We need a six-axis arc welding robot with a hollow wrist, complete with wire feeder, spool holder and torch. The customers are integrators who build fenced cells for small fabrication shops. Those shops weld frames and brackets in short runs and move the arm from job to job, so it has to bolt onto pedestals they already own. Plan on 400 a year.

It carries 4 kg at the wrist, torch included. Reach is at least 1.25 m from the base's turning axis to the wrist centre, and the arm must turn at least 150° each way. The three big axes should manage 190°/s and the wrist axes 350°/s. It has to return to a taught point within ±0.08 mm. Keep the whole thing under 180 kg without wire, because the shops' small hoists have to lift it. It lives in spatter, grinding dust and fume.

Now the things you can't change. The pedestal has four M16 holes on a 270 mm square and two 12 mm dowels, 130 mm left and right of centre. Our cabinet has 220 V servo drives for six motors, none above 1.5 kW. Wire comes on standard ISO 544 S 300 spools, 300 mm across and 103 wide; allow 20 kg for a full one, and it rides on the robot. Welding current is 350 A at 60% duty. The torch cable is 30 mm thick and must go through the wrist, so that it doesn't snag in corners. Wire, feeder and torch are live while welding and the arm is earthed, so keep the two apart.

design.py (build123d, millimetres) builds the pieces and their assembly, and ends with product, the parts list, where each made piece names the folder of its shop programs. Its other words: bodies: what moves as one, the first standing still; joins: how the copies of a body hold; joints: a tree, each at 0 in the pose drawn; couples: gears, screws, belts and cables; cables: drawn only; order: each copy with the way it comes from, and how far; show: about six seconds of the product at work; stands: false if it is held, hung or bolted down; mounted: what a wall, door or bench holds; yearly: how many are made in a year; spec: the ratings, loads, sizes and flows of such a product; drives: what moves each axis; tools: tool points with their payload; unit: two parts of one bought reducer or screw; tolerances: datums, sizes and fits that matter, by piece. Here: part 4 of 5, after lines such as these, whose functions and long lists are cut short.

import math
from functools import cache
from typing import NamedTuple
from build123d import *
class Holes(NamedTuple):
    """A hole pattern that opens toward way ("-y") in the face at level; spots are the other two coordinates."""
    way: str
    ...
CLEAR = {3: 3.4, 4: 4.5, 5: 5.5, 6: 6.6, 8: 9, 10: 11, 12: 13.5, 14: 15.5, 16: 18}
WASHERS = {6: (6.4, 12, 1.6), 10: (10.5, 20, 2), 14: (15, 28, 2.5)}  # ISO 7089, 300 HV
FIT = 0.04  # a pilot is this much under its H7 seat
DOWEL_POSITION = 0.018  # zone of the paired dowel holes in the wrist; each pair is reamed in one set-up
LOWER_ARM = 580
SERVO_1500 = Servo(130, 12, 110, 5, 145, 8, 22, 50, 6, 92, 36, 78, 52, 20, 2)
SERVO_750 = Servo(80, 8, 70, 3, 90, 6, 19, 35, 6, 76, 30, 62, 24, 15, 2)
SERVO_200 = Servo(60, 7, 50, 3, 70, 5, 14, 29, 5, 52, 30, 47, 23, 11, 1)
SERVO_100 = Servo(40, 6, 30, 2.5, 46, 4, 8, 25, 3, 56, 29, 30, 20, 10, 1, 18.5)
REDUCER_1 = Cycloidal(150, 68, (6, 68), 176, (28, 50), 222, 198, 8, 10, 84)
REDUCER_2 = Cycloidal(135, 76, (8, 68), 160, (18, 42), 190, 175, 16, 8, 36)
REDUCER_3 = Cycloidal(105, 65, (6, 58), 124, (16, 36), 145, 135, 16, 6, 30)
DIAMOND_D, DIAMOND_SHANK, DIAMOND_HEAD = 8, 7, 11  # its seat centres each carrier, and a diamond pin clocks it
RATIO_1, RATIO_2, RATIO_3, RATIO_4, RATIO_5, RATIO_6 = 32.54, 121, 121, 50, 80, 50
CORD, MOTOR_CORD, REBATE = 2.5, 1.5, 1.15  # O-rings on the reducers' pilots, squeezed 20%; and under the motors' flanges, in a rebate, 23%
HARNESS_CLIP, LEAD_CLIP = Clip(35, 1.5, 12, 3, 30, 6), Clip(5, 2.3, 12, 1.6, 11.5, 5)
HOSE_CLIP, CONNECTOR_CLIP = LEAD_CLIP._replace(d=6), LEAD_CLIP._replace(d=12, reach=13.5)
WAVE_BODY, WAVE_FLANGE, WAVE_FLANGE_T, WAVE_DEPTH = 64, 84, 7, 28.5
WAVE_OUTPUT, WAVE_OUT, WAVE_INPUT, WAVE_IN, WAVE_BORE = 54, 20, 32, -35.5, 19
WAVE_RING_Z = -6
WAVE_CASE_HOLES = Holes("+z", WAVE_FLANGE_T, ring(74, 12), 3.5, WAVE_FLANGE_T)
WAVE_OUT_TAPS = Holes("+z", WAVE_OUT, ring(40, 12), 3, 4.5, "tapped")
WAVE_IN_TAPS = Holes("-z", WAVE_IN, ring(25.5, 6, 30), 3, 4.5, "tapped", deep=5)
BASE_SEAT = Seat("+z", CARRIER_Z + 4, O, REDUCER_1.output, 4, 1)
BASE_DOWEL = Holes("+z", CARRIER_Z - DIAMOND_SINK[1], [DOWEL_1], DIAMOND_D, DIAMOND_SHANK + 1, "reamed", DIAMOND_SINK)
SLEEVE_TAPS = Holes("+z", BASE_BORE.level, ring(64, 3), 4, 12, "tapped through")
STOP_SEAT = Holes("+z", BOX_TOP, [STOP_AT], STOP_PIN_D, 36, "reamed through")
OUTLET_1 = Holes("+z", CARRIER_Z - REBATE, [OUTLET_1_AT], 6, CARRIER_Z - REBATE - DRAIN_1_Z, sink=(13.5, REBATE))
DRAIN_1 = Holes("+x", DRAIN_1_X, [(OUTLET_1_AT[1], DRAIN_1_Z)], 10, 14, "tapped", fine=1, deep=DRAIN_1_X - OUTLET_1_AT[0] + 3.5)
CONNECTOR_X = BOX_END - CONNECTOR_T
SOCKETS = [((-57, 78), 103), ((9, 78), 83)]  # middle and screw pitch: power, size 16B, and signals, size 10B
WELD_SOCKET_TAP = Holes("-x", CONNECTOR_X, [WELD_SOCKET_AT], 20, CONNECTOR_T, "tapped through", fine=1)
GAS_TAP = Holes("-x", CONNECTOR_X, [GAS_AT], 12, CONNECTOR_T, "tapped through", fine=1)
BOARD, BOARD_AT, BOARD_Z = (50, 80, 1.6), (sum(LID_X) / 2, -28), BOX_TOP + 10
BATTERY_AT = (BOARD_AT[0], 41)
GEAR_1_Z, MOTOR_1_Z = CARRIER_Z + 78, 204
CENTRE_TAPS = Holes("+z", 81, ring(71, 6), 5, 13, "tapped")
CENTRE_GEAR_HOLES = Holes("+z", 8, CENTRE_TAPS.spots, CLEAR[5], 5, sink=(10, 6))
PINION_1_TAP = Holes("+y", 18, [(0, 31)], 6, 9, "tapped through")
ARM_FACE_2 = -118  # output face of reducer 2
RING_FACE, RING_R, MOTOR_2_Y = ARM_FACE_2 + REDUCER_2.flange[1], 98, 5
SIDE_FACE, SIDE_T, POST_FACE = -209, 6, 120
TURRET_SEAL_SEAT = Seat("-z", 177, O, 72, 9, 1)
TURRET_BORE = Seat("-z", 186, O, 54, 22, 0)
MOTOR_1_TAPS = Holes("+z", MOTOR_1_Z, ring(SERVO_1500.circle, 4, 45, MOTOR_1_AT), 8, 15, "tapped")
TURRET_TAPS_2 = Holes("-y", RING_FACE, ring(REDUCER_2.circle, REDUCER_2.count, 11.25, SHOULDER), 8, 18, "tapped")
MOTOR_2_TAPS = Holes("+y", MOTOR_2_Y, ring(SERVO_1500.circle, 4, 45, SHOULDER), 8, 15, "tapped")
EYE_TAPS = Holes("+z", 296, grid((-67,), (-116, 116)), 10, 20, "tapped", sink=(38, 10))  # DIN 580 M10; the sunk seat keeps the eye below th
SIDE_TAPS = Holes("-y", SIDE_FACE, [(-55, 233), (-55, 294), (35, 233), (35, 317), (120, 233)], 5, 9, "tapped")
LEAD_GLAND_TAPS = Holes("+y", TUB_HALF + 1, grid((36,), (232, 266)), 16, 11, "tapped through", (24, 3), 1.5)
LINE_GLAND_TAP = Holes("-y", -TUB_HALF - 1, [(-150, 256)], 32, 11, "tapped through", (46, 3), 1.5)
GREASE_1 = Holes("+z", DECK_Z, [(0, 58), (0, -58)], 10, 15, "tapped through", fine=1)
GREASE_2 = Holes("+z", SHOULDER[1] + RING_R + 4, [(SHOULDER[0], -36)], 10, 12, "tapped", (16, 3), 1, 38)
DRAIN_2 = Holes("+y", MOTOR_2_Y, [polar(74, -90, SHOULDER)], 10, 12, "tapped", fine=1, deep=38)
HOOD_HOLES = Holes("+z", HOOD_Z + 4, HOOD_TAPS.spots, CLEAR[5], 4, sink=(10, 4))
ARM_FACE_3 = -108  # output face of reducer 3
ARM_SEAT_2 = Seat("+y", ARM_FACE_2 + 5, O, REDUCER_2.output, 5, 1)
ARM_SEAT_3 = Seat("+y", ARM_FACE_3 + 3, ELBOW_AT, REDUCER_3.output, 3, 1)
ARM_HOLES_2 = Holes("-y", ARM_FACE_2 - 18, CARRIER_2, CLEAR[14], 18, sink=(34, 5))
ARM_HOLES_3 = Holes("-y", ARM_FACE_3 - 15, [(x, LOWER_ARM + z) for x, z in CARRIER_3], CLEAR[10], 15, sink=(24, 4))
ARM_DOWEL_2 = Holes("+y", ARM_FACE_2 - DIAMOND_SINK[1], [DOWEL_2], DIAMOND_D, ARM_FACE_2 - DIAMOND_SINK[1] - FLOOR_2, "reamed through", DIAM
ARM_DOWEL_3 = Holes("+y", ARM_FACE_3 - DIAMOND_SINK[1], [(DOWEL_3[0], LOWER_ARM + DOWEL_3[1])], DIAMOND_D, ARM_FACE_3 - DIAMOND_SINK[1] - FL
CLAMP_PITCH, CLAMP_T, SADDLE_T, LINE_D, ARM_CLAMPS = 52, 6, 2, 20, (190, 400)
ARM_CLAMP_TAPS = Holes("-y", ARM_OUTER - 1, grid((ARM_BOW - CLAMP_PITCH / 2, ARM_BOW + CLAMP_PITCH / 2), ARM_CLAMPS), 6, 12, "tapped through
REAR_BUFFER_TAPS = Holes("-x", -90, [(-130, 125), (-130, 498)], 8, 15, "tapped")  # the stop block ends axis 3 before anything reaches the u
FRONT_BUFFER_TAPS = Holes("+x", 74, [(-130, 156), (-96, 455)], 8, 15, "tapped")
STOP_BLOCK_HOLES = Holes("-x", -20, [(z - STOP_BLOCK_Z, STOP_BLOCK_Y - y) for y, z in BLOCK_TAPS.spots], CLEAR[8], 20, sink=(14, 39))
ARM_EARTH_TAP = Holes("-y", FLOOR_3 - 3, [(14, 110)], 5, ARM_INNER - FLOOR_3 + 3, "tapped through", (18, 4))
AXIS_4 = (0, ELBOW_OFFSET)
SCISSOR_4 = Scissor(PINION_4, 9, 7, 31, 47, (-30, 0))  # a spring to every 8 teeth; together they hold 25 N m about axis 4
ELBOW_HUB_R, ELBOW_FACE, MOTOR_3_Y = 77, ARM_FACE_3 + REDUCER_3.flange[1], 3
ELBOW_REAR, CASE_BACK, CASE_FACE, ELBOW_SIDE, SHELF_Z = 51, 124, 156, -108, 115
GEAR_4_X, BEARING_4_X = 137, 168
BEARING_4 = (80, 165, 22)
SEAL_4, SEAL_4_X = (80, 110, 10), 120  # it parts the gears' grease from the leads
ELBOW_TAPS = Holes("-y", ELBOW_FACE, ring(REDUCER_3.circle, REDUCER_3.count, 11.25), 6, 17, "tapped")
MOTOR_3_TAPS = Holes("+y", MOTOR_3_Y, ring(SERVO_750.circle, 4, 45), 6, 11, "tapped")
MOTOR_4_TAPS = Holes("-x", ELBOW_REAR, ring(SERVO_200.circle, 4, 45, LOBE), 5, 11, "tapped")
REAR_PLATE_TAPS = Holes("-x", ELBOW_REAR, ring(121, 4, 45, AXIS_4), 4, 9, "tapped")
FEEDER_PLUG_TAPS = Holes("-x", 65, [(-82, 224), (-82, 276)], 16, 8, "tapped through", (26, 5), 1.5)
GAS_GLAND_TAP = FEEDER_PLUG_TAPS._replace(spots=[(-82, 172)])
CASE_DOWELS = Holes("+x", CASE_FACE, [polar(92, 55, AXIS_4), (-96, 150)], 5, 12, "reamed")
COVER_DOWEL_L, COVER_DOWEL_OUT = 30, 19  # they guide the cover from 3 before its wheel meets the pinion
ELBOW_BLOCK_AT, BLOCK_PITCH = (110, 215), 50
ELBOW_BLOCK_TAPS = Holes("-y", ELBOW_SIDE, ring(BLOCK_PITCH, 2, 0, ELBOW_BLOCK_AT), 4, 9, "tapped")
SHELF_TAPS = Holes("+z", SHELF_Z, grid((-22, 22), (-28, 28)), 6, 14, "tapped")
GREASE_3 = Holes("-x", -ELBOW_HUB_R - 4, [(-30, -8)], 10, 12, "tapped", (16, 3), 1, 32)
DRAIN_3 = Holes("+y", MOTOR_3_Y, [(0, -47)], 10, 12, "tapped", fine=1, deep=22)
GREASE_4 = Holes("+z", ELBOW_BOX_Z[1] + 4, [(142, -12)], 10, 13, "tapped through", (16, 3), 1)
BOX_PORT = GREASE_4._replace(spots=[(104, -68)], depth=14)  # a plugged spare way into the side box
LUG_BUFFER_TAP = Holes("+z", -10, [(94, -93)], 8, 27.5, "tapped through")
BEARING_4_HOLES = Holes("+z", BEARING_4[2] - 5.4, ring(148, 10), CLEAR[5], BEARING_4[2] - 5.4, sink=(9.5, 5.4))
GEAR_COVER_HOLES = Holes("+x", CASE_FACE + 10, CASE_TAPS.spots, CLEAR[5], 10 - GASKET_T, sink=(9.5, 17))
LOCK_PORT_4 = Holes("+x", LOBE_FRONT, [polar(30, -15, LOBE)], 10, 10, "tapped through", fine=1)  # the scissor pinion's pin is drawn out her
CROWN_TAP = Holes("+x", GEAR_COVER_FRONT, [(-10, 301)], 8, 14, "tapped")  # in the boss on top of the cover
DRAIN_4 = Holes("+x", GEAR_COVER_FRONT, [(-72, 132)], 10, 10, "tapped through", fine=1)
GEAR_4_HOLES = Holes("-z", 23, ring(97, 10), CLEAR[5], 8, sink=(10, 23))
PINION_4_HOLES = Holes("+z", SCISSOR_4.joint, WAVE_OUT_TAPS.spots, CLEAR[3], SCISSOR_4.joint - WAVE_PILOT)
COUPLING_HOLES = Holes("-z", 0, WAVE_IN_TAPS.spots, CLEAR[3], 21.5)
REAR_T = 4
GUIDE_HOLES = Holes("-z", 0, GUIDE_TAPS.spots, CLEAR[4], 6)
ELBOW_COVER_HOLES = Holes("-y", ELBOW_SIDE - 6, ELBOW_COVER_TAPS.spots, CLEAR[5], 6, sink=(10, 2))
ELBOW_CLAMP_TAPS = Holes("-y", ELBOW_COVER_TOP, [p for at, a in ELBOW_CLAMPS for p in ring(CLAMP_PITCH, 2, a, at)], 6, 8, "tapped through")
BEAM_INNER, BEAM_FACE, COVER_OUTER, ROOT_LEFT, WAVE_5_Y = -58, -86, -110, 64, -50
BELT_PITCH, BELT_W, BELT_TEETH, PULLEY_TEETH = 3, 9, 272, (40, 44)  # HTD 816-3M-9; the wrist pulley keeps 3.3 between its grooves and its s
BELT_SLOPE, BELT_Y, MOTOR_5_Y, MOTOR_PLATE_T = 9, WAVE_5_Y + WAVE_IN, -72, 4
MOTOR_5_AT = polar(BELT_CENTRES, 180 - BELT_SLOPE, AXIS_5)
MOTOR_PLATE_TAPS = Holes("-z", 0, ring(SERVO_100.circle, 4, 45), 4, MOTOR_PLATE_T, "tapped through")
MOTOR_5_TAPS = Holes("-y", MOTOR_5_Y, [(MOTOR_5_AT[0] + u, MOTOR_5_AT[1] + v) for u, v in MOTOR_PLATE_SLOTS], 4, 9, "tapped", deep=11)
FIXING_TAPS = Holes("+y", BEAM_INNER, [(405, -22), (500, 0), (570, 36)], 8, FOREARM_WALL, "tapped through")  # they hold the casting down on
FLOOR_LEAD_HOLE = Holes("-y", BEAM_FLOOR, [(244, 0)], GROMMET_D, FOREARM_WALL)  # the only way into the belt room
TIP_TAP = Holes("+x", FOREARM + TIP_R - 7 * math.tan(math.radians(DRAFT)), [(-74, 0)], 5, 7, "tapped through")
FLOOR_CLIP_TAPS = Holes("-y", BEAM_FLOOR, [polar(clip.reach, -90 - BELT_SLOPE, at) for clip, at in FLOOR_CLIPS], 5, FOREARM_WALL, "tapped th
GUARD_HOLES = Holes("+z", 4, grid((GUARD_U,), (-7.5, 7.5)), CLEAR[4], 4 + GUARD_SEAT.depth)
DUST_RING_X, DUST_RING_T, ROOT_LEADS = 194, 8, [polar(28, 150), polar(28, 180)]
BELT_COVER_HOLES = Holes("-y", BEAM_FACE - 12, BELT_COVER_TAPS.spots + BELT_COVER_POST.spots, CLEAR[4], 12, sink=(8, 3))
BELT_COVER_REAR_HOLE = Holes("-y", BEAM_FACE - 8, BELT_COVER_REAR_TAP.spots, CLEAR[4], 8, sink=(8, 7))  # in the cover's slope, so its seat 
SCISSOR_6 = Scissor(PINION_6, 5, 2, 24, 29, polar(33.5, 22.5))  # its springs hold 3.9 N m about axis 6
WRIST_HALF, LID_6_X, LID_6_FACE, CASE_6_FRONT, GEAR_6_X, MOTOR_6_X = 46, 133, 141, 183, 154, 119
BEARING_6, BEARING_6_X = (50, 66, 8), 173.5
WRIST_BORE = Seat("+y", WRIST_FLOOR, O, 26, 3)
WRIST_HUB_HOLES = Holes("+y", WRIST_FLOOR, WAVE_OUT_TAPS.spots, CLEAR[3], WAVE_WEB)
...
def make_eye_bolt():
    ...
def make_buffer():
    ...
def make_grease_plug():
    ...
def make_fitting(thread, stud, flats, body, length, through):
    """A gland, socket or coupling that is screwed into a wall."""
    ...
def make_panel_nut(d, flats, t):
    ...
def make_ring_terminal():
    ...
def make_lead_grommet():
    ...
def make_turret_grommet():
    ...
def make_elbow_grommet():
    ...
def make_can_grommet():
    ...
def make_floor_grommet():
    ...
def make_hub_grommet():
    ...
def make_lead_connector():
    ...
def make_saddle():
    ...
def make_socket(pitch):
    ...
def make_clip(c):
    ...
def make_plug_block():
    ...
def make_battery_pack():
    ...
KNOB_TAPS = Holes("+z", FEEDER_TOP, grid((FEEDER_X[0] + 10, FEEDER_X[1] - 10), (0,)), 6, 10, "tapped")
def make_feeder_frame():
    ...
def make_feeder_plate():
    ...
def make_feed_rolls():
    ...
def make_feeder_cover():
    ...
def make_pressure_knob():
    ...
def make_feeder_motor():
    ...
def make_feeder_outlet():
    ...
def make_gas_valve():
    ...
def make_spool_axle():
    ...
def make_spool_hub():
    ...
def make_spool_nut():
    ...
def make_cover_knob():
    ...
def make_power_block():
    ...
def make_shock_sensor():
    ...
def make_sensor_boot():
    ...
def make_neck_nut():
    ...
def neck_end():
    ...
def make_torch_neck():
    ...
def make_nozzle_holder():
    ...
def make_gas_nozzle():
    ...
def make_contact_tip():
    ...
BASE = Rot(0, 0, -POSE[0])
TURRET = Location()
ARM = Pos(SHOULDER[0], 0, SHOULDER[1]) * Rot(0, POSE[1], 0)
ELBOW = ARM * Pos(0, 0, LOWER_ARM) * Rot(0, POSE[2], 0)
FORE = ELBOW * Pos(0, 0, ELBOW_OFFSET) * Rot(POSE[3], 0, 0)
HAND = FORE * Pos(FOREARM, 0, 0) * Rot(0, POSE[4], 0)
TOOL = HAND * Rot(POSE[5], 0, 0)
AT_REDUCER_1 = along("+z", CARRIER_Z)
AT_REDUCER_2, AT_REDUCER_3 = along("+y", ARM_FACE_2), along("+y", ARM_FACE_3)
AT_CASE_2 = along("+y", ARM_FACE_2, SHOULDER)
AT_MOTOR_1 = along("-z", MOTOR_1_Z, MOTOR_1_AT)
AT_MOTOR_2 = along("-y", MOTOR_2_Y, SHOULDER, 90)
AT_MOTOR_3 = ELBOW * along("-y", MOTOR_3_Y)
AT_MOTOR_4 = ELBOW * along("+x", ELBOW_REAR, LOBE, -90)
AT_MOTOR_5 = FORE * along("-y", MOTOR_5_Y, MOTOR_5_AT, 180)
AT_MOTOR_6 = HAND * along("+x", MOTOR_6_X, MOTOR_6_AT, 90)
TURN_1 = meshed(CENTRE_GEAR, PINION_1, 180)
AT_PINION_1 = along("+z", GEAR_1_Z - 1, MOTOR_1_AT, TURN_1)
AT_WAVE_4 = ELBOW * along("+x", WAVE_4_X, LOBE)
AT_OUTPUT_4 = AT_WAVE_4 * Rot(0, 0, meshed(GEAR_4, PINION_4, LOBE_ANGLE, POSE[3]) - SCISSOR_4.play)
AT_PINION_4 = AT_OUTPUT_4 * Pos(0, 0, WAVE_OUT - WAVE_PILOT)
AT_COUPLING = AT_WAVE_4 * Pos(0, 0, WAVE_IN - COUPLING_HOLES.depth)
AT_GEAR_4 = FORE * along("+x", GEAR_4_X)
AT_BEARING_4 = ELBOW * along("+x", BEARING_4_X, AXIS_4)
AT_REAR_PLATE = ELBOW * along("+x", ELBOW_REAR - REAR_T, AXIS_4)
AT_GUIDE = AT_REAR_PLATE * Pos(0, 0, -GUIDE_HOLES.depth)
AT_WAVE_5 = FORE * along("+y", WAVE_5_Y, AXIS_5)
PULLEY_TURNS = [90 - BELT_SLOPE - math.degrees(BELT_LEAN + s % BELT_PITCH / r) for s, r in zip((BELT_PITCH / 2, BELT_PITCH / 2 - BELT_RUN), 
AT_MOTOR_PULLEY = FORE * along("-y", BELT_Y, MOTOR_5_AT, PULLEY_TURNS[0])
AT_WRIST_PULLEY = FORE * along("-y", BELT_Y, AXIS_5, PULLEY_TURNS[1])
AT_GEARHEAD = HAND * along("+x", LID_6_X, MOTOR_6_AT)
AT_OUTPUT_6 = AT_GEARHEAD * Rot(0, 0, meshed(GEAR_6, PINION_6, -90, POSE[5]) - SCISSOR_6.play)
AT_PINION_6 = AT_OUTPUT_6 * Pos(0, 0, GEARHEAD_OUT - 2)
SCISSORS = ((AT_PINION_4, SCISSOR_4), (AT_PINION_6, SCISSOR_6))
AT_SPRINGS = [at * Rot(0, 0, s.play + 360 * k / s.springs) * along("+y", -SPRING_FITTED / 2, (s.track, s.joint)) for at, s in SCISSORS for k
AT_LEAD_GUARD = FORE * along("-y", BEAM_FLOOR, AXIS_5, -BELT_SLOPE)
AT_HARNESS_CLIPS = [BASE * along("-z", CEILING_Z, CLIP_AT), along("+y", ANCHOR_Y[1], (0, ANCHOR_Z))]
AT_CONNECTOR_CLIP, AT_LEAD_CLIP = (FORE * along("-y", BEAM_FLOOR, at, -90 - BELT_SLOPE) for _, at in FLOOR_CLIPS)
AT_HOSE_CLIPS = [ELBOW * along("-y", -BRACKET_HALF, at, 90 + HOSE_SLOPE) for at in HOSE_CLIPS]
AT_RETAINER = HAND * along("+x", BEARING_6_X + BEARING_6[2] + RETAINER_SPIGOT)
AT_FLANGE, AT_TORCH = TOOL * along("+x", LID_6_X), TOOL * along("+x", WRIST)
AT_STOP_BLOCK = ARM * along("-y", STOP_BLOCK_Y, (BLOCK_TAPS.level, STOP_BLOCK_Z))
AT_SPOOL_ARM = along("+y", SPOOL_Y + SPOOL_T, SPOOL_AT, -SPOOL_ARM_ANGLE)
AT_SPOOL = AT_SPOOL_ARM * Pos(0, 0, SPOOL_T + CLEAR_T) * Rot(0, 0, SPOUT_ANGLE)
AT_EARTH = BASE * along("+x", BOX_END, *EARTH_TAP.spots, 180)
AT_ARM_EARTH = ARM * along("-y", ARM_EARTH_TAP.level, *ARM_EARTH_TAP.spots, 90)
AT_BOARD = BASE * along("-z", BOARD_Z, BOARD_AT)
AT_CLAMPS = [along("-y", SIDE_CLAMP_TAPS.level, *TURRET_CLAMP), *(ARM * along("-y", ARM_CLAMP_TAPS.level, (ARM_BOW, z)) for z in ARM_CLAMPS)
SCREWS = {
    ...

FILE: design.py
    "centre gear": ("input 1", Pos(0, 0, GEAR_1_Z), CENTRE_GEAR_HOLES, 0, 5, 16),
    "motor 1": ("turret", TURRET, MOTOR_1_TAPS, SERVO_1500.flange, 8, 25),
    "case 2": ("turret", TURRET, TURRET_TAPS_2, REDUCER_2.flange[1] - REDUCER_2.flange[0], 8, 40),
    "motor 2": ("turret", TURRET, MOTOR_2_TAPS, SERVO_1500.flange, 8, 25),
    "turret cover": ("turret", TURRET, HOOD_HOLES, 0, 5, 12),
    "side cover": ("turret", TURRET, SIDE_TAPS, SIDE_T, 5, 12),
    "turret block": ("turret", TURRET, SIDE_BLOCK_TAPS, 5, 4, 10),
    "turret clamp": ("turret", TURRET, SIDE_CLAMP_TAPS, CLAMP_T + SADDLE_T, 6, 14),
    "post": ("turret", TURRET, POST_HOLES, 0, 8, 20),
    "spool hub": ("turret", TURRET, spool_holes(SPOOL_Y, SPOOL_T)[0], 0, 8, 20),
    "eye plate": ("turret", AT_SPOOL_ARM, EYE_PLATE_TAPS, EYE_T, 5, 10),
    "hub 2": ("lower arm", ARM, ARM_HOLES_2, WASHERS[14][2], 14, 40),
    "hub 3": ("lower arm", ARM, ARM_HOLES_3, WASHERS[10][2], 10, 35),
    "stop block": ("lower arm", AT_STOP_BLOCK, STOP_BLOCK_HOLES, 0, 8, 35),
    "arm earth": ("lower arm", ARM, ARM_EARTH_TAP, 1, 5, 10),
    "arm clamps": ("lower arm", ARM, ARM_CLAMP_TAPS, CLAMP_T + SADDLE_T, 6, 20),
    "case 3": ("elbow", ELBOW, ELBOW_TAPS, REDUCER_3.flange[1] - REDUCER_3.flange[0], 6, 35),
    "motor 3": ("elbow", ELBOW, MOTOR_3_TAPS, SERVO_750.flange, 6, 16),
    "coupling": ("rotor 4", AT_COUPLING, COUPLING_HOLES, 0, 3, 25),
    "wave 4": ("elbow", AT_WAVE_4, WAVE_CASE_HOLES, 0, 3, 16),
    "pinion 4": ("pinion 4", AT_PINION_4, PINION_4_HOLES, 0, 3, 12),
    "motor 4": ("elbow", ELBOW, MOTOR_4_TAPS, SERVO_200.flange, 5, 16),
    "bearing 4": ("elbow", AT_BEARING_4, BEARING_4_HOLES, 0, 5, 25),
    "gear cover": ("elbow", ELBOW, GEAR_COVER_HOLES, 0, 5, 20),
    "rear plate": ("elbow", ELBOW, REAR_PLATE_TAPS, REAR_T, 4, 10),
    "guide tube": ("elbow", AT_GUIDE, GUIDE_HOLES, 0, 4, 10),
    "elbow block": ("elbow", ELBOW, ELBOW_BLOCK_TAPS, 5, 4, 12),
    "elbow cover": ("elbow", ELBOW, ELBOW_COVER_HOLES, 0, 5, 16),
    "elbow clamps": ("elbow", ELBOW, ELBOW_CLAMP_TAPS, CLAMP_T + SADDLE_T, 6, 16),
    "bracket": ("elbow", ELBOW, SHELF_TAPS, BRACKET_T, 6, 16),
    "feeder": ("elbow", ELBOW, INSULATOR_HOLES, WASHERS[6][2], 6, 14),
    "insulator": ("elbow", ELBOW, BRACKET_HOLES, 0, 6, 12),
    "hose clips": ("elbow", ELBOW, HOSE_CLIP_TAPS, HOSE_CLIP.legs, 5, 6),
    "crown": ("elbow", ELBOW, CROWN_TAP, 0, 8, 12),
    "spindle": ("forearm", AT_GEAR_4, GEAR_4_HOLES, 0, 5, 40),
    "wave 5": ("forearm", AT_WAVE_5, WAVE_CASE_HOLES, 0, 3, 16),
    "motor 5": ("forearm", AT_MOTOR_5, MOTOR_PLATE_TAPS, SERVO_100.flange, 4, 10),
    "motor plate": ("forearm", FORE, MOTOR_5_TAPS, MOTOR_PLATE_T, 4, 12),
    "wrist pulley": ("input 5", AT_WRIST_PULLEY, PULLEY_HOLES, 0, 3, 8),
    "lead guard": ("forearm", AT_LEAD_GUARD, GUARD_HOLES, 0, 4, 10),
    "floor clips": ("forearm", FORE, FLOOR_CLIP_TAPS, LEAD_CLIP.legs, 5, 6),
    "tip": ("forearm", FORE, TIP_TAP, 0, 5, 6),
    "belt cover": ("forearm", FORE, BELT_COVER_HOLES, 0, 4, 20),
    "belt cover rear": ("forearm", FORE, BELT_COVER_REAR_HOLE, 0, 4, 20),
    "wrist hub": ("wrist", HAND, WRIST_HUB_HOLES, 0, 3, 10),
    "wrist cap": ("wrist", HAND, WRIST_CAP_TAPS, CAP_T, 3, 8),
    "gear case": ("wrist", HAND, WRIST_END_HOLES, 0, 5, 12),
    "retainer": ("wrist", HAND, RETAINER_HOLES, 0, 3, 20),
    "gearhead": ("wrist", HAND, GEARHEAD_TAPS, LID_6_X - MOTOR_6_X, 3, 20),
    "pinion 6": ("pinion 6", AT_PINION_6, PINION_6_HOLES, 0, 3, 8),
    "case lid": ("wrist", HAND, LID_6_HOLES, 0, 4, 12),
    "motor 6": ("wrist", AT_GEARHEAD, GEARHEAD_MOTOR_TAPS, SERVO_100.flange, 4, 12),
    "motor can": ("wrist", HAND, CAN_HOLES, 0, 3, 20),
    "torch mount": ("flange", AT_TORCH, MOUNT_HOLES, 0, 4, 16),
    "torch": ("flange", AT_TORCH, MOUNT_TAPS, 6, 4, 12),
}


def set_in(frame, holes, piece, above=0):
    return [frame * place * piece for place in places(holes, above)]


def clocking(frame, hole, seat):
    """Place of a diamond pin in its hole, with its relief toward the middle of the seat."""
    face = plane(hole.way[1], hole.level)
    at, middle = (face.from_local_coords(spot) for spot in (*hole.spots, seat.centre))
    return frame * Plane(at, middle - at, toward(hole.way)).location


def behind(frame, tap, nut):
    return set_in(frame, tap, make_panel_nut(*PANEL_NUTS[nut]), -tap.depth - PANEL_NUTS[nut][2])[0]


def screws(*size):
    return [copy for _, frame, holes, above, *own in SCREWS.values() if tuple(own) == size for copy in set_in(frame, holes, make_screw(*size), above)]


def o_ring_on(unit):
    return Pos(0, 0, unit.flange[1] + 7.7) * make_o_ring(unit.pilot - 1.6 * CORD, CORD)


FITTINGS = {  # thread, stud, flats, body, length, bore
    "Lead gland": (16, 8, 19, 20, 22, 9.5),
    "Line gland": (32, 10, 38, 48, 46, 24),
    "Welding socket": (20, 14, 27, 31, 30, 0),
    "Gas coupling": (12, 10, 17, 18, 28, 5),
    "Feeder plug": (16, 8, 19, 24, 56, 0),
    "Quick coupling": (12, 9, 19, 24, 36, 4),
}
PANEL_NUTS = {"Panel nut M12": (12, 15, 2.5), "Panel nut M20": (20, 24, 3)}  # thread, flats, height

if __name__ == "__main__":
    assembly = Compound(children=[
        BASE * make_base(),  # Base-1
        BASE * make_box_lid(),  # Box lid-1
        BASE * make_connector_plate(),  # Connector plate-1
        *[BASE * along("-x", CONNECTOR_X, at) * make_socket(pitch) for at, pitch in SOCKETS[:1]],  # Power socket
        *[BASE * along("-x", CONNECTOR_X, at) * make_socket(pitch) for at, pitch in SOCKETS[1:]],  # Harness socket
        *set_in(BASE, WELD_SOCKET_TAP, make_fitting(*FITTINGS["Welding socket"])),  # Welding socket
        *set_in(BASE, GAS_TAP, make_fitting(*FITTINGS["Gas coupling"])),  # Gas coupling
        behind(BASE, WELD_SOCKET_TAP, "Panel nut M20"),  # Panel nut M20-1
        *[behind(frame, tap, "Panel nut M12") for frame, tap in ((BASE, GAS_TAP), (AT_SPOOL_ARM, GUIDE_EYE_TAP), (ELBOW, COUPLER_TAP))],  # Panel nut M12
        *[at * piece for piece in [make_ring_terminal()] for at in (AT_EARTH, AT_ARM_EARTH)],  # Earth terminal
        AT_BOARD * make_battery_board(),  # Battery board-1
        BASE * along("-z", BOARD_Z, BATTERY_AT) * make_battery_pack(),  # Battery pack-1
        *set_in(BASE, STOP_SEAT, make_stop_pin()),  # Stop pin
        *set_in(BASE, STOP_SEAT, make_stop_sleeve()),  # Stop sleeve
        *[at * make_clip(HARNESS_CLIP) for at in AT_HARNESS_CLIPS],  # Harness clip
        TURRET * make_clip_block(),  # Clip block-1
        BASE * make_floor_tray(),  # Floor tray-1
        *set_in(BASE, OUTLET_1, make_o_ring(10, MOTOR_CORD), REBATE / 2),  # Outlet ring
        BASE * Pos(0, 0, SLEEVE_TAPS.level) * make_bore_guard(),  # Bore guard-1
        BASE * Pos(0, 0, SLEEVE_TAPS.level) * make_bore_sleeve(),  # Bore sleeve-1
        BASE * AT_REDUCER_1 * make_reducer_carrier(REDUCER_1, TURRET_SEAL_SEAT.d, *CARRIER_HOLES_1),  # Reducer 1 carrier-1
        AT_REDUCER_1 * make_reducer_case(REDUCER_1),  # Reducer 1 case-1
        AT_REDUCER_1 * make_centre_shaft(),  # Reducer 1 input-1
        AT_REDUCER_1 * o_ring_on(REDUCER_1),  # O ring 1-1
        Pos(0, 0, GEAR_1_Z) * make_centre_gear(),  # Centre gear-1
        AT_PINION_1 * make_pinion_1(),  # Pinion 1-1
        *set_in(AT_PINION_1, PINION_1_TAP, make_set_screw(6, 8), 1),  # Set screw M6
        TURRET * make_turret(),  # Turret-1
        *[at * make_seal(50, 72, 8) for at in (along("-z", TURRET_BORE.level), BASE * AT_REDUCER_1)],  # Sleeve seal
        TURRET * make_rim_gasket(),  # Rim gasket-1
        TURRET * make_turret_cover(),  # Turret cover-1
        TURRET * make_side_cover(),  # Side cover-1
        *set_in(TURRET, EYE_TAPS, make_eye_bolt()),  # Eye bolt
        *[c for frame, taps in ((TURRET, LEAD_GLAND_TAPS), (ELBOW, GAS_GLAND_TAP)) for c in set_in(frame, taps, make_fitting(*FITTINGS["Lead gland"]))],  # Lead gland
        TURRET * make_turret_grommet(),  # Turret grommet-1
        *set_in(TURRET, LINE_GLAND_TAP, make_fitting(*FITTINGS["Line gland"])),  # Line gland
        *[c for frame, taps in ((TURRET, GREASE_1), (TURRET, GREASE_2), (TURRET, DRAIN_2), (ELBOW, GREASE_3), (ELBOW, DRAIN_3), (ELBOW, GREASE_4), (ELBOW, BOX_PORT), (ELBOW, DRAIN_4), (ELBOW, LOCK_PORT_4), (BASE, DRAIN_1)) for c in set_in(frame, taps, make_grease_plug(), -1)],  # Grease plug
        *[at * make_plug_block() for at in (along("+y", SIDE_FACE, TURRET_BLOCK_AT), ELBOW * along("-y", ELBOW_SIDE, ELBOW_BLOCK_AT))],  # Plug block
        *[at * make_stator(SERVO_1500) for at in (AT_MOTOR_1, AT_MOTOR_2)],  # Stator 1500 W
        *[at * Pos(0, 0, REBATE / 2) * make_o_ring(SERVO_1500.pilot, MOTOR_CORD) for at in (AT_MOTOR_1, AT_MOTOR_2)],  # Motor ring 110
        *[at * make_brake(SERVO_1500) for at in (AT_MOTOR_1, AT_MOTOR_2)],  # Brake 1500 W
        *[at * make_encoder(SERVO_1500) for at in (AT_MOTOR_1, AT_MOTOR_2)],  # Encoder 1500 W
        *[at * make_rotor(SERVO_1500) for at in (AT_MOTOR_1 * Rot(0, 0, -TURN_1), AT_MOTOR_2 * Rot(0, 0, -90))],  # Rotor 1500 W
        AT_CASE_2 * make_reducer_case(REDUCER_2),  # Reducer 2 case-1

        ARM * AT_REDUCER_2 * make_reducer_carrier(REDUCER_2, 0, *CARRIER_HOLES_2),  # Reducer 2 carrier-1
        AT_CASE_2 * make_input_gear(REDUCER_2, SERVO_1500, MOTOR_2_Y - ARM_FACE_2),  # Reducer 2 input-1
        AT_CASE_2 * o_ring_on(REDUCER_2),  # O ring 2-1
        TURRET * make_spool_post(),  # Spool post-1
        TURRET * make_spool_plate(),  # Spool plate-1
        AT_SPOOL_ARM * make_spool_arm(),  # Spool arm-1
        AT_SPOOL_ARM * make_eye_plate(),  # Eye plate-1
        AT_SPOOL * Pos(0, 0, -CLEAR_T) * make_spool_back(),  # Spool back-1
        AT_SPOOL * make_spool_axle(),  # Spool axle-1
        AT_SPOOL * make_spool_hub(),  # Spool hub-1
        AT_SPOOL * Pos(0, 0, SPOOL_SEAT + SPOOL_W) * make_spool_nut(),  # Spool nut-1
        *set_in(AT_SPOOL, SPOOL_COVER_HOLES, make_cover_knob(), 0.05),  # Cover knob
        AT_SPOOL * make_spool_cover(),  # Spool cover-1
        ARM * make_lower_arm(),  # Lower arm-1
        *[c for frame, taps in ((ARM, REAR_BUFFER_TAPS), (ARM, FRONT_BUFFER_TAPS), (ELBOW, LUG_BUFFER_TAP)) for c in set_in(frame, taps, make_buffer())],  # Buffer
        *set_in(ARM, ARM_HOLES_2, make_washer(14)),  # Washer M14
        *set_in(ARM, ARM_HOLES_3, make_washer(10)),  # Washer M10
        AT_STOP_BLOCK * make_stop_block(),  # Stop block-1
        *[at * piece for piece in [make_clamp_plate()] for at in AT_CLAMPS],  # Clamp plate
        *[at * Pos(0, 0, CLAMP_T) * make_saddle() for at in AT_CLAMPS],  # Saddle
        ELBOW * AT_REDUCER_3 * make_reducer_case(REDUCER_3),  # Reducer 3 case-1
        ARM * Pos(0, 0, LOWER_ARM) * AT_REDUCER_3 * make_reducer_carrier(REDUCER_3, 0, *CARRIER_HOLES_3),  # Reducer 3 carrier-1
        ELBOW * AT_REDUCER_3 * make_input_gear(REDUCER_3, SERVO_750, MOTOR_3_Y - ARM_FACE_3),  # Reducer 3 input-1
        ELBOW * AT_REDUCER_3 * o_ring_on(REDUCER_3),  # O ring 3-1
        ELBOW * make_elbow_housing(),  # Elbow housing-1
        ELBOW * make_elbow_cover(),  # Elbow cover-1
        ELBOW * make_lead_grommet(),  # Lead grommet-1
        ELBOW * make_elbow_grommet(),  # Elbow grommet-1
        ELBOW * make_gear_cover(),  # Gear cover-1
        ELBOW * make_gear_cover_gasket(),  # Gear cover gasket-1
        *set_in(ELBOW, CASE_DOWELS, make_dowel(5, COVER_DOWEL_L), COVER_DOWEL_OUT - COVER_DOWEL_L),  # Dowel 5x30
        AT_MOTOR_3 * make_stator(SERVO_750),  # Stator 750 W-1
        AT_MOTOR_3 * Pos(0, 0, REBATE / 2) * make_o_ring(SERVO_750.pilot, MOTOR_CORD),  # Motor ring 70-1
        AT_MOTOR_3 * make_brake(SERVO_750),  # Brake 750 W-1
        AT_MOTOR_3 * make_encoder(SERVO_750),  # Encoder 750 W-1
        AT_MOTOR_3 * make_rotor(SERVO_750),  # Rotor 750 W-1
        AT_MOTOR_4 * make_stator(SERVO_200),  # Stator 200 W-1
        AT_MOTOR_4 * make_brake(SERVO_200),  # Brake 200 W-1
        AT_MOTOR_4 * make_encoder(SERVO_200),  # Encoder 200 W-1
        AT_MOTOR_4 * Rot(0, 0, 90) * make_rotor(SERVO_200),  # Rotor 200 W-1
        AT_COUPLING * make_coupling(),  # Coupling-1
        AT_WAVE_4 * make_wave_housing(),  # Reducer 4 housing-1
        AT_OUTPUT_4 * make_wave_output(),  # Reducer 4 output-1
        AT_WAVE_4 * make_wave_input(),  # Reducer 4 input-1
        *[at * Pos(0, 0, WAVE_RING_Z) * make_o_ring(WAVE_BODY - 1.6 * CORD, CORD) for at in (AT_WAVE_4, AT_WAVE_5)],  # Wave unit ring
        AT_PINION_4 * make_pinion_4(),  # Pinion 4-1
        AT_PINION_4 * Rot(0, 0, 2 * SCISSOR_4.play) * make_scissor_gear_4(),  # Scissor gear 4-1
        *[at * make_scissor_spring() for at in AT_SPRINGS],  # Scissor spring
        *[at * Pos(0, 0, s.gear.z1 + 0.05) * make_circlip() for at, s in SCISSORS],  # Circlip
        ELBOW * along("+x", SEAL_4_X, AXIS_4) * make_seal(*SEAL_4),  # Spindle seal-1
        AT_GEAR_4 * make_spindle_gear(),  # Spindle gear-1
        AT_BEARING_4 * make_outer_ring(BEARING_4, BEARING_4_HOLES),  # Bearing 4 outer ring-1
        FORE * along("+x", BEARING_4_X) * make_inner_ring(BEARING_4, Holes("-z", 0, GEAR_4_HOLES.spots, CLEAR[5], BEARING_4[2])),  # Bearing 4 inner ring-1
        AT_REAR_PLATE * make_rear_plate(),  # Rear plate-1
        AT_GUIDE * make_guide_tube(),  # Guide tube-1
        *set_in(ELBOW, FEEDER_PLUG_TAPS, make_fitting(*FITTINGS["Feeder plug"])),  # Feeder plug
        ELBOW * make_feeder_bracket(),  # Feeder bracket-1
        *[c for frame, tap in ((AT_SPOOL_ARM, GUIDE_EYE_TAP), (ELBOW, COUPLER_TAP)) for c in set_in(frame, tap, make_fitting(*FITTINGS["Quick coupling"]))],  # Quick coupling
        *[at * make_clip(HOSE_CLIP) for at in AT_HOSE_CLIPS],  # Hose clip
        ELBOW * make_insulating_foil(),  # Insulating foil-1
        ELBOW * make_insulating_plate(),  # Insulating plate-1
        *set_in(ELBOW, INSULATOR_HOLES, make_washer(6)),  # Washer
        ELBOW * make_feeder_frame(),  # Feeder frame-1
        ELBOW * make_feeder_plate(),  # Feeder plate-1
        ELBOW * make_feed_rolls(),  # Feed rolls-1
        ELBOW * make_feeder_cover(),  # Feeder cover-1
        *set_in(ELBOW, KNOB_TAPS, make_pressure_knob()),  # Pressure knob
        ELBOW * make_feeder_motor(),  # Feeder motor-1
        ELBOW * make_feeder_outlet(),  # Feeder outlet-1
        ELBOW * make_gas_valve(),  # Gas valve-1
        FORE * make_forearm(),  # Forearm-1
        FORE * make_belt_cover(),  # Belt cover-1
        FORE * along("+x", DUST_RING_X) * make_dust_ring(),  # Dust ring-1
        AT_LEAD_GUARD * make_lead_guard(),  # Lead guard-1
        *set_in(FORE, FLOOR_LEAD_HOLE, make_floor_grommet()),  # Floor grommet
        AT_CONNECTOR_CLIP * make_clip(CONNECTOR_CLIP),  # Connector clip-1
        AT_CONNECTOR_CLIP * along("+y", 0, (0, CONNECTOR_CLIP.middle)) * make_lead_connector(),  # Lead connector-1
        AT_LEAD_CLIP * make_clip(LEAD_CLIP),  # Lead clip-1
        *[c for frame, taps in ((FORE, FIXING_TAPS), (HAND, LOCK_PORT_6)) for c in set_in(frame, taps, make_set_screw(8, 8), -0.2)],  # Set screw M8
        AT_MOTOR_5 * make_motor_plate(),  # Motor plate-1
        *[at * make_stator(SERVO_100) for at in (AT_MOTOR_5, AT_MOTOR_6)],  # Stator 100 W
        *[at * make_brake(SERVO_100) for at in (AT_MOTOR_5, AT_MOTOR_6)],  # Brake 100 W
        *[at * make_encoder(SERVO_100) for at in (AT_MOTOR_5, AT_MOTOR_6)],  # Encoder 100 W
        *[at * make_rotor(SERVO_100) for at in (AT_MOTOR_PULLEY * Pos(0, 0, BELT_Y - MOTOR_5_Y), AT_MOTOR_6 * Rot(0, 0, -90))],  # Rotor 100 W
        AT_MOTOR_PULLEY * make_motor_pulley(),  # Motor pulley-1
        *set_in(AT_MOTOR_PULLEY, PULLEY_TAP, make_set_screw(3, 5)),  # Set screw M3
        AT_WRIST_PULLEY * make_wrist_pulley(),  # Wrist pulley-1
        FORE * along("-y", BELT_Y, MOTOR_5_AT, -BELT_SLOPE) * make_belt(),  # Belt-1
        AT_WAVE_5 * make_wave_housing(),  # Reducer 5 housing-1
        HAND * along("+y", WAVE_5_Y) * make_wave_output(),  # Reducer 5 output-1
        AT_WAVE_5 * Rot(0, 0, -PULLEY_TURNS[1]) * make_wave_input(),  # Reducer 5 input-1
        HAND * make_wrist_arm(),  # Wrist arm-1
        HAND * along("-y", WRIST_BORE.level) * make_liner(),  # Liner-1
        HAND * make_wrist_cap(),  # Wrist cap-1
        HAND * make_gear_case(),  # Gear case-1
        HAND * make_gear_case_lid(),  # Gear case lid-1
        HAND * make_motor_can(),  # Motor can-1
        *set_in(HAND, CAN_LEAD_HOLE, make_can_grommet()),  # Can grommet
        HAND * make_hub_grommet(),  # Hub grommet-1
        HAND * make_gear_case_gasket(),  # Gear case gasket-1
        AT_GEARHEAD * Pos(0, 0, GEARHEAD_RING_Z) * make_o_ring(GEARHEAD_BODY - 1.6 * CORD, CORD),  # Gearhead ring-1
        AT_RETAINER * Pos(0, 0, -REBATE / 2) * make_o_ring(RETAINER_GROOVE[0] - MOTOR_CORD, MOTOR_CORD),  # Retainer ring-1
        AT_GEARHEAD * make_gearhead_housing(),  # Gearhead housing-1
        AT_OUTPUT_6 * make_gearhead_output(),  # Gearhead output-1
        AT_GEARHEAD * make_gearhead_input(),  # Gearhead input-1
        AT_PINION_6 * make_pinion_6(),  # Pinion 6-1
        AT_PINION_6 * Rot(0, 0, 2 * SCISSOR_6.play) * make_scissor_gear_6(),  # Scissor gear 6-1
        HAND * along("+x", BEARING_6_X) * make_outer_ring(BEARING_6),  # Bearing 6 outer ring-1
        TOOL * along("+x", BEARING_6_X) * make_inner_ring(BEARING_6),  # Bearing 6 inner ring-1
        AT_RETAINER * make_bearing_retainer(),  # Bearing retainer-1
        AT_RETAINER * along("-z", 7.5) * make_seal(55, 63, 5),  # Flange seal-1
        HAND * along("+x", LID_6_X + 0.5) * make_seal(45, 52, 4),  # Tail seal-1
        AT_FLANGE * make_tool_flange(),  # Tool flange-1
        AT_FLANGE * make_key(),  # Key-1
        TOOL * along("+x", GEAR_6_X) * make_flange_gear(),  # Flange gear-1
        TOOL * along("+x", GEAR_6_X - 8) * make_lock_nut(),  # Lock nut-1
        AT_TORCH * make_torch_mount(),  # Torch mount-1
        AT_TORCH * make_power_block(),  # Power block-1
        AT_TORCH * make_shock_sensor(),  # Shock sensor-1
        AT_TORCH * make_sensor_boot(),  # Sensor boot-1
        AT_TORCH * make_neck_nut(),  # Neck nut-1
        AT_TORCH * make_torch_neck(),  # Torch neck-1
        AT_TORCH * neck_end() * make_nozzle_holder(),  # Nozzle holder-1
        AT_TORCH * neck_end() * make_gas_nozzle(),  # Gas nozzle-1
        AT_TORCH * neck_end() * make_contact_tip(),  # Contact tip-1
        *[clocking(*where) * make_diamond_pin() for where in ((BASE, BASE_DOWEL, BASE_SEAT), (ARM, ARM_DOWEL_2, ARM_SEAT_2), (ARM, ARM_DOWEL_3, ARM_SEAT_3))],  # Dowel 8
        *[c for frame, holes in ((HAND, LID_6_DOWELS), (HAND, CASE_6_DOWELS), (AT_FLANGE, TOOL_DOWEL)) for c in set_in(frame, holes, make_dowel(5, 12), -5.5)],  # Dowel 5
        *screws(3, 8),  # Screw M3x8
        *screws(3, 10),  # Screw M3x10
        *screws(3, 12),  # Screw M3x12
        *screws(3, 16),  # Screw M3x16
        *screws(3, 20),  # Screw M3x20
        *screws(3, 25),  # Screw M3x25
        *screws(4, 8),  # Screw M4x8
        *screws(4, 10),  # Screw M4x10
        *screws(4, 12),  # Screw M4x12
        *screws(4, 16),  # Screw M4x16
        *screws(4, 20),  # Screw M4x20
        *screws(4, 25),  # Screw M4x25
        *screws(5, 6),  # Screw M5x6
        *screws(5, 10),  # Screw M5x10
        *screws(5, 12),  # Screw M5x12
        *screws(5, 16),  # Screw M5x16
        *screws(5, 20),  # Screw M5x20
        *screws(5, 25),  # Screw M5x25
        *screws(5, 40),  # Screw M5x40
        *screws(6, 12),  # Screw M6x12
        *screws(6, 14),  # Screw M6x14
        *screws(6, 16),  # Screw M6x16
        *screws(6, 20),  # Screw M6x20
        *screws(6, 35),  # Screw M6x35
        *screws(8, 12),  # Screw M8x12
        *screws(8, 20),  # Screw M8x20
        *screws(8, 25),  # Screw M8x25
        *screws(8, 35),  # Screw M8x35
        *screws(8, 40),  # Screw M8x40
        *screws(10, 35),  # Screw M10x35
        *screws(14, 40),  # Screw M14x40
    ])

# ---------------------------------------------------------------- product
ORANGE, CREAM, BLACK = "#f2680f paint", "#eadbc3 paint", "black paint"
IRON, A356, ALU, GEAR_STEEL = "ductile iron", "aluminium A356", "aluminium 6061-T6", "case-hardening steel 16MnCr5"
SHEET, ALU_SHEET = "mild steel S235", "aluminium 5052-H32"
MADE = {
    "Base": (IRON, ORANGE), "Turret": (IRON, ORANGE),
    **{name: (A356, ORANGE) for name in ("Box lid", "Turret cover", "Lower arm", "Elbow housing", "Elbow cover", "Gear cover", "Forearm", "Belt cover", "Wrist arm", "Motor can")},
    **{name: (GEAR_STEEL, "blackened steel") for name in ("Centre gear", "Pinion 1", "Spindle gear", "Pinion 4", "Flange gear", "Pinion 6", "Scissor gear 4", "Scissor gear 6")},
    "Gear case": (ALU, ORANGE), "Gear case lid": (ALU, ORANGE), "Stop block": (ALU, BLACK),
    "Bore sleeve": ("steel C45", "blackened steel"), "Stop pin": ("alloy steel 42CrMo4", "blackened steel"), "Coupling": ("steel C45", "blackened steel"),
    "Guide tube": ("acetal (POM)", "black plastic"), "Liner": ("acetal (POM)", "white plastic"), "Bore guard": ("acetal (POM)", "black plastic"),
    "Scissor spring": ("spring steel", "bright steel"), "Lead guard": ("PA12", "black plastic"), "Dust ring": ("felt", "grey felt"),
    "Tool flange": ("alloy steel 42CrMo4", "blackened steel"), "Bearing retainer": (ALU, "aluminium"),
    "Torch mount": (ALU, "aluminium"),
    "Connector plate": (SHEET, "zinc steel"), "Side cover": (SHEET, ORANGE), "Clamp plate": (ALU_SHEET, BLACK), "Rear plate": (ALU_SHEET, BLACK),
    "Motor plate": (ALU_SHEET, "aluminium"), "Wrist cap": (ALU_SHEET, ORANGE), "Feeder bracket": (ALU_SHEET, BLACK),
    "Insulating plate": ("phenolic laminate", "black plastic"), "Eye plate": ("phenolic laminate", "black plastic"),
    "Spool post": (SHEET, CREAM), "Spool plate": (SHEET, CREAM), "Spool arm": (SHEET, CREAM), "Spool back": ("acrylic", "clear"), "Spool cover": ("PC", "clear"),
    "Battery board": ("FR4", "green plastic"),
    "Floor tray": (ALU_SHEET, BLACK), "Clip block": (ALU, "aluminium"), "Rim gasket": ("rubber NBR", "black rubber"), "Insulating foil": ("PET", "black plastic"),
    "Gear cover gasket": ("card", "grey card"), "Gear case gasket": ("card", "grey card"),
}


def tapped(*patterns):
    return [{"male": False, "d": h.d, "pitch": h.pitch, "from": at.position, "to": (at * Pos(0, 0, -h.depth)).position} for h in patterns if "tapped" in h.kind for at in places(h)]


def close_positions(*patterns):
    return {"features": [{"at": at.position, "d": h.d, "size": "H7", "position": DOWEL_POSITION} for h in patterns for at in places(h, -h.depth / 2)]}


def stud(d, pitch, length):
    return [{"male": True, "d": d, "pitch": pitch, "from": [0, 0, 0], "to": [0, 0, -length]}]


def bought(name, material, finish, grams, threads=()):
    return {"bought": name, "material": material, "finish": finish, "grams": grams, **({"threads": threads} if threads else {})}


def servo(watts, torque, top, grams):
    name = f"AC servo motor 220 V {watts} W, {torque} N m, 3000 rpm, {top} at most, with 24 V brake and 17-bit absolute encoder"
    parts = (("Stator", "steel", BLACK, 0.61), ("Rotor", "steel", "bright steel", 0.18), ("Brake", "steel", BLACK, 0.16), ("Encoder", "aluminium", BLACK, 0.05))
    return {f"{part} {watts} W": bought(name, material, finish, round(share * grams)) for part, material, finish, share in parts}


def cycloidal(n, name, grams, carrier_holes, finish, input_threads=()):
    return {
        f"Reducer {n} case": bought(name, "alloy steel", finish, round(0.4 * grams)),
        f"Reducer {n} carrier": bought(name, "alloy steel", "grey steel", round(0.55 * grams), tapped(*carrier_holes)),
        f"Reducer {n} input": bought(name, "alloy steel", "bright steel", round(0.05 * grams), input_threads),
    }


def strain_wave(n, ratio, rated):
    name = f"strain wave reducer, hollow unit 17, {ratio} to 1, {rated} N m, bore {WAVE_BORE}"
    return {
        f"Reducer {n} housing": bought(name, "alloy steel", "grey steel", 680),
        f"Reducer {n} output": bought(name, "bearing steel", "bright steel", 200, tapped(WAVE_OUT_TAPS)),
        f"Reducer {n} input": bought(name, "alloy steel", "bright steel", 120, tapped(WAVE_IN_TAPS)),
    }


def fitting(piece, name, material, finish, grams, pitch):
    return {piece: bought(name, material, finish, grams, stud(FITTINGS[piece][0], pitch, FITTINGS[piece][1]))}


GEARHEAD = "strain wave reducer, gearhead 11 for a 40 frame motor, 50 to 1, 3.5 N m"
ROLLER_4 = "crossed roller bearing RU124G, 80 x 165 x 22, sealed"
ROLLER_6 = "crossed roller bearing RA5008, 50 x 66 x 8"
FEEDER = "MIG feeder unit, gear motor 24 V 80 W with encoder"
TORCH = "robot MIG torch 350 A with shock sensor and insulated flange"
ADAPTER = "insulating spool adapter for S 300 spools, with adjustable friction brake, driving pin and nut"
PIECES = {
    **{name: {"folder": name.lower().replace(" ", "_"), "material": material, "finish": finish} for name, (material, finish) in MADE.items()},
    **servo(1500, 4.77, 5000, 7200), **servo(750, 2.39, 5000, 3100), **servo(200, 0.64, 6000, 1300), **servo(100, 0.32, 6000, 650),
    **cycloidal(1, "hollow cycloidal reducer 50C, 32.54 to 1, 490 N m", 14600, CARRIER_HOLES_1, "grey steel", tapped(CENTRE_TAPS)),
    **cycloidal(2, "cycloidal reducer 40E, 121 to 1, 412 N m", 9300, CARRIER_HOLES_2, ORANGE),
    **cycloidal(3, "cycloidal reducer 20E, 121 to 1, 167 N m", 4700, CARRIER_HOLES_3, ORANGE),
    **strain_wave(4, RATIO_4, 16), **strain_wave(5, RATIO_5, 22),
    "Gearhead housing": bought(GEARHEAD, "alloy steel", "grey steel", 220, tapped(GEARHEAD_MOTOR_TAPS)),
    "Gearhead output": bought(GEARHEAD, "bearing steel", "bright steel", 60, tapped(GEARHEAD_OUT_TAPS)),
    "Gearhead input": bought(GEARHEAD, "alloy steel", "bright steel", 25),
    "Bearing 4 outer ring": bought(ROLLER_4, "bearing steel", "blackened steel", 1479),
    "Bearing 4 inner ring": bought(ROLLER_4, "bearing steel", "blackened steel", 1121),
    "Bearing 6 outer ring": bought(ROLLER_6, "bearing steel", "ground steel", 43),
    "Bearing 6 inner ring": bought(ROLLER_6, "bearing steel", "ground steel", 37),
    "Sleeve seal": bought("rotary shaft seal 50 x 72 x 8, type A, nbr", "rubber NBR", "black rubber", 37),
    "Spindle seal": bought("rotary shaft seal 80 x 110 x 10, type A, nbr", "rubber NBR", "black rubber", 95),
    "Flange seal": bought("rotary shaft seal 55 x 63 x 5, nbr", "rubber NBR", "black rubber", 7),
    "Tail seal": bought("rotary shaft seal 45 x 52 x 4, nbr", "rubber NBR", "black rubber", 4),
    **{f"O ring {n}": {"bought": f"ORING {unit.pilot - 1.6 * CORD:g}x{CORD}", "material": "rubber NBR"} for n, unit in enumerate((REDUCER_1, REDUCER_2, REDUCER_3), 1)},
    **{f"Motor ring {m.pilot}": {"bought": f"ORING {m.pilot}x{MOTOR_CORD}", "material": "rubber NBR"} for m in (SERVO_1500, SERVO_750)},
    **{name: {"bought": "ORING " + size, "material": "rubber NBR"} for name, size in (("Outlet ring", "10x1.5"), ("Wave unit ring", "60x2.5"), ("Gearhead ring", "40x2.5"), ("Retainer ring", "82x1.5"))},
    "Belt": bought(f"timing belt round-tooth 3 mm, 9 wide, endless, {BELT_TEETH * BELT_PITCH} long, {BELT_TEETH} teeth", "rubber", "black rubber", 20),
    "Motor pulley": bought(f"timing pulley HTD 3M, {PULLEY_TEETH[0]} teeth, 9 mm belt, bore 8 with keyway", "aluminium", "aluminium", 36, tapped(PULLEY_TAP)),
    "Wrist pulley": bought(f"timing pulley HTD 3M, {PULLEY_TEETH[1]} teeth, 9 mm belt, flange mount 32", "aluminium", "aluminium", 24),
    "Lock nut": bought("slotted lock nut M50x1.5, thin, with locking insert", "steel", "blackened steel", 85, [{"male": False, "d": 50, "pitch": FLANGE_PITCH, "from": [0, 0, 0], "to": [0, 0, 8]}]),
    "Key": bought("parallel key DIN6885 A 4 x 4 x 14", "steel", "bright steel", 2),
    "Eye bolt": bought("eye bolt DIN580 M10, 230 kg, steel C15E, zinc-plated", "forged steel C15E", "zinc steel", 93, stud(10, 1.5, 17)),
    "Buffer": bought("polyurethane stop buffer 25 x 17 with M8 stud", "polyurethane", "#e6d39a plastic", 22, stud(8, 1.25, 12)),
    "Stop sleeve": bought("polyurethane buffer bush 32 x 20 x 27, 90 Shore A", "polyurethane", "#e6d39a plastic", 16),
    "Grease plug": bought("taper screw plug DIN906 M10x1, steel, hexagon socket 5", "steel", "blackened steel", 4, stud(10, 1, 8)),
    "Lead grommet": bought("split cable grommet for three leads, cut-out 33 x 44", "rubber NBR", "black rubber", 18),
    "Turret grommet": bought("split grommet for two corrugated conduits 24, cut-out 58 x 28", "rubber NBR", "black rubber", 10),
    "Elbow grommet": bought("split grommet for two corrugated conduits 24, cut-out 52 x 28", "rubber NBR", "black rubber", 10),
    "Can grommet": bought("split grommet for a 5.5 lead, 13 hole in a 3.5 wall", "rubber NBR", "black rubber", 1),
    "Floor grommet": bought("split grommet for a 5.5 lead, 13 hole in a 6 wall", "rubber NBR", "black rubber", 1.5),
    "Hub grommet": bought("split strain relief grommet for a 5.5 lead, cut-out 10 x 9", "rubber NBR", "black rubber", 0.7),
    "Lead connector": bought("in-line push-pull connector 250 V, keyed, 12 poles, 12 across, plug and socket", "brass", "chrome", 28),
    "Harness clip": bought(f"cushioned loop clamp {HARNESS_CLIP.d} for M6", "steel", "zinc steel", 23),

    **{name: bought(f"cushioned loop clamp {clip.d} for M5", "steel", "blackened steel", grams) for name, clip, grams in (("Lead clip", LEAD_CLIP, 5), ("Hose clip", HOSE_CLIP, 5), ("Connector clip", CONNECTOR_CLIP, 7))},
    "Spool axle": bought(ADAPTER, "steel", "zinc steel", 750, tapped(SPOOL_HUB_TAPS, SPOOL_CAP_TAP)),
    "Spool hub": bought(ADAPTER, "PA6", "black plastic", 220, [{"male": True, "d": SPOOL_BORE, "pitch": 3, "from": [0, 0, SPOOL_SEAT + SPOOL_W - 3], "to": [0, 0, SPOOL_DEPTH - 4]}]),
    "Spool nut": bought(ADAPTER, "PA6", "black plastic", 35, [{"male": False, "d": SPOOL_BORE, "pitch": 3, "from": [0, 0, 0], "to": [0, 0, 10]}]),
    "Cover knob": bought("knurled knob 40 with stud M8 x 14", "PA6", "black plastic", 28, stud(8, 1.25, 14)),
    "Saddle": bought("two-hole conduit saddle 20", "steel", "zinc steel", 21),
    "Power socket": bought("heavy-duty modular connector 16B, keyed, 6 poles 40 A, 8 poles 16 A, 20 poles 10 A and earth, bulkhead housing", "aluminium", "grey paint", 260),
    "Harness socket": bought("heavy-duty connector 10B, keyed, 42 poles and earth, bulkhead housing", "aluminium", "grey paint", 190),
    "Plug block": bought("keyed harness connector block, 6 poles 16 A, 54 poles 10 A and earth, flange mount", "PA6", "black plastic", 80),
    "Battery pack": bought("encoder battery pack 3.6 V, two ER14505 primary cells with protection and plug", "ABS", "black plastic", 50),
    **fitting("Lead gland", "cable gland M16x1.5, nylon", "PA6", "black plastic", 8, 1.5),
    **fitting("Line gland", "conduit gland M32x1.5, nylon", "PA6", "black plastic", 45, 1.5),
    **fitting("Welding socket", "insulated welding current socket 400 A, M20x1", "brass", "black plastic", 110, 1),
    **fitting("Gas coupling", "gas bulkhead coupling M12x1", "brass", "brass", 45, 1),
    **fitting("Feeder plug", "circular connector M16x1.5, keyed, 8 poles, socket with plug", "brass", "chrome", 70, 1.5),
    **fitting("Quick coupling", "quick coupling M12x1 for gas hose or wire conduit", "brass", "chrome", 60, 1),
    **{name: bought(f"hex lock nut M{d}x1, {flats} across flats, {t} high", "brass", "nickel", round(d / 6), [{"male": False, "d": d, "pitch": 1, "from": [0, 0, 0], "to": [0, 0, t]}]) for name, (d, flats, t) in PANEL_NUTS.items()},
    "Earth terminal": bought("insulated earth lug M5 for 4 mm2", "copper, tinned", "tin", 2),
    "Feeder frame": bought(FEEDER, "aluminium", "aluminium", 750, tapped(FEEDER_TAPS, KNOB_TAPS)),
    "Feeder plate": bought(FEEDER, "aluminium", BLACK, 150),
    "Feed rolls": bought(FEEDER, "steel", "bright steel", 400),
    "Feeder cover": bought(FEEDER, "PC", "clear", 65),
    "Pressure knob": bought("sprung pressure adjuster for a wire feeder, M6", "steel", "black plastic", 40, stud(6, 1, 8)),
    "Feeder motor": bought(FEEDER, "steel", "aluminium", 2500),
    "Feeder outlet": bought(FEEDER, "brass", "brass", 240),
    "Gas valve": bought(FEEDER, "brass", "black plastic", 150),
    "Power block": bought(TORCH, "brass", "brass", 200),
    "Shock sensor": bought(TORCH, "aluminium", "aluminium", 250),
    "Sensor boot": bought(TORCH, "steel", "grey steel", 120),
    "Neck nut": bought(TORCH, "brass", "brass", 90),
    "Torch neck": bought(TORCH, "copper", "black plastic", 150),
    "Nozzle holder": bought(TORCH, "brass", "brass", 60),
    "Gas nozzle": bought(TORCH, "copper", "nickel", 65),
    "Contact tip": bought(TORCH, "copper", "copper", 12),
    "Set screw M8": {"bought": "ISO4026 M8x8"},
    "Set screw M6": {"bought": "ISO4026 M6x8"},
    "Set screw M3": {"bought": "ISO4026 M3x5"},
    "Washer": {"bought": "ISO7089 M6"},
    **{f"Washer M{d}": {"bought": f"ISO7089 M{d}", "finish": ORANGE} for d in (10, 14)},
    "Circlip": {**bought("external circlip DIN471 14 x 1", "spring steel", "blackened steel", 0.8), "flexible": True},
    "Dowel 8": bought(f"diamond locating pin with collar, hardened, shank {DIAMOND_D} r6 x {DIAMOND_SHANK}, head {DIAMOND_D - FIT:g} x {DIAMOND_HEAD}", "steel", "ground steel", 7),
    "Dowel 5": {"bought": "ISO2338 5x12"},
    "Dowel 5x30": {"bought": "ISO2338 5x30"},
    **{f"Screw M{d}x{length}": {"bought": f"ISO4762 M{d}x{length}"} for *_, d, length in SCREWS.values()},
}
PIECES["Tool flange"]["threads"] = [{"male": True, "d": 50, "pitch": FLANGE_PITCH, "from": [0, 0, FLANGE_THREAD[0]], "to": [0, 0, FLANGE_THREAD[1]]}]
for finish, sizes in ((ORANGE, ("14x40", "10x35", "8x40", "6x35", "5x20", "5x12", "4x20")), ("zinc steel", ("8x20", "8x25", "6x16", "6x20", "5x6"))):
    for size in sizes:
        PIECES["Screw M" + size]["finish"] = finish


def copies(*names):
    return [name if name[-1].isdigit() and "-" in name else name + "-1" for name in names]


def several(name, *numbers):
    return [f"{name}-{n}" for n in numbers]


def motor(n):
    """Stator, brake, encoder and rotor of motor n."""
    watts, copy = ((1500, 1), (1500, 2), (750, 1), (200, 1), (100, 1), (100, 2))[n - 1]
    return [f"{part} {watts} W-{copy}" for part in ("Stator", "Brake", "Encoder", "Rotor")]


def screw_names():
    used, names = {}, {}
    for key, (_, _, holes, _, d, length) in SCREWS.items():
        first = used.get((d, length), 0)
        used[d, length] = first + len(holes.spots)
        names[key] = several(f"Screw M{d}x{length}", *range(first + 1, used[d, length] + 1))
    return names


SCREW_NAMES = screw_names()
FEEDER_PARTS = copies("Feeder frame", "Feeder plate", "Feed rolls", "Feeder cover", "Feeder motor", "Feeder outlet", "Gas valve")
TORCH_PARTS = copies("Shock sensor", "Power block", "Sensor boot", "Neck nut", "Torch neck", "Nozzle holder", "Gas nozzle", "Contact tip")
HUB_WASHERS = {d: several(f"Washer M{d}", *range(1, 7)) for d in (10, 14)}
SPRINGS_4, SPRINGS_6 = several("Scissor spring", *range(1, 8)), several("Scissor spring", 8, 9)
COVER_DOWELS, FLOOR_PLUGS = several("Dowel 5x30", 1, 2), several("Set screw M8", 1, 2, 3)
BODIES = {
    "base": copies("Base"),
    "turret": copies("Turret", "Reducer 1 case", "O ring 1", "Sleeve seal", "Turret cover", "Side cover", "Eye bolt", "Eye bolt-2", "Lead gland", "Lead gland-2", "Line gland", *several("Grease plug", 1, 2, 3, 4), *several("Motor ring 110", 1, 2), "Plug block", *motor(1)[:3], *motor(2)[:3], "Reducer 2 case", "O ring 2",
                     "Spool post", "Spool plate", "Spool arm", "Spool back", "Spool axle", "Spool cover", "Cover knob", "Eye plate", "Turret grommet", "Quick coupling", "Panel nut M12-2", "Clamp plate", "Saddle", "Rim gasket", "Clip block", "Harness clip-2"),
    "spool": copies("Spool hub", "Spool nut"),
    "input 1": copies("Reducer 1 input", "Centre gear"),
    "rotor 1": copies(motor(1)[3], "Pinion 1", "Set screw M6"),
    "rotor 2": copies(motor(2)[3], "Reducer 2 input"),
    "lower arm": copies("Lower arm", "Reducer 2 carrier", "Reducer 3 carrier", "Stop block", *several("Buffer", 1, 2, 3, 4), *several("Clamp plate", 2, 3), *several("Saddle", 2, 3), *several("Dowel 8", 2, 3), "Earth terminal-2", *HUB_WASHERS[14], *HUB_WASHERS[10]),
    "elbow": copies("Elbow housing", "Reducer 3 case", "O ring 3", "Elbow cover", "Gear cover", *motor(3)[:3], *motor(4)[:3], "Reducer 4 housing", "Bearing 4 outer ring", "Rear plate", "Guide tube", "Feeder plug", "Feeder plug-2", "Feeder bracket", "Quick coupling-2", "Panel nut M12-3",
                    "Lead grommet", "Elbow grommet", "Lead gland-3", "Spindle seal", "Buffer-5", "Insulating plate", *several("Washer", 1, 2, 3, 4), *FEEDER_PARTS, *several("Pressure knob", 1, 2), *several("Grease plug", 5, 6, 7, 8, 9, 10), "Motor ring 70", "Plug block-2", *several("Clamp plate", 4, 5), *several("Saddle", 4, 5),
                    *COVER_DOWELS, "Gear cover gasket", "Wave unit ring", "Insulating foil", *several("Hose clip", 1, 2)),
    "rotor 3": copies(motor(3)[3], "Reducer 3 input"),
    "rotor 4": copies(motor(4)[3], "Coupling", "Reducer 4 input"),
    "pinion 4": copies("Reducer 4 output", "Pinion 4", "Scissor gear 4", "Circlip", *SPRINGS_4),
    "forearm": copies("Forearm", "Spindle gear", "Bearing 4 inner ring", "Belt cover", "Motor plate", *motor(5)[:3], "Reducer 5 housing-1", "Belt", "Dust ring", "Lead guard",
                      "Wave unit ring-2", "Floor grommet", "Connector clip", "Lead connector", "Lead clip", *FLOOR_PLUGS),
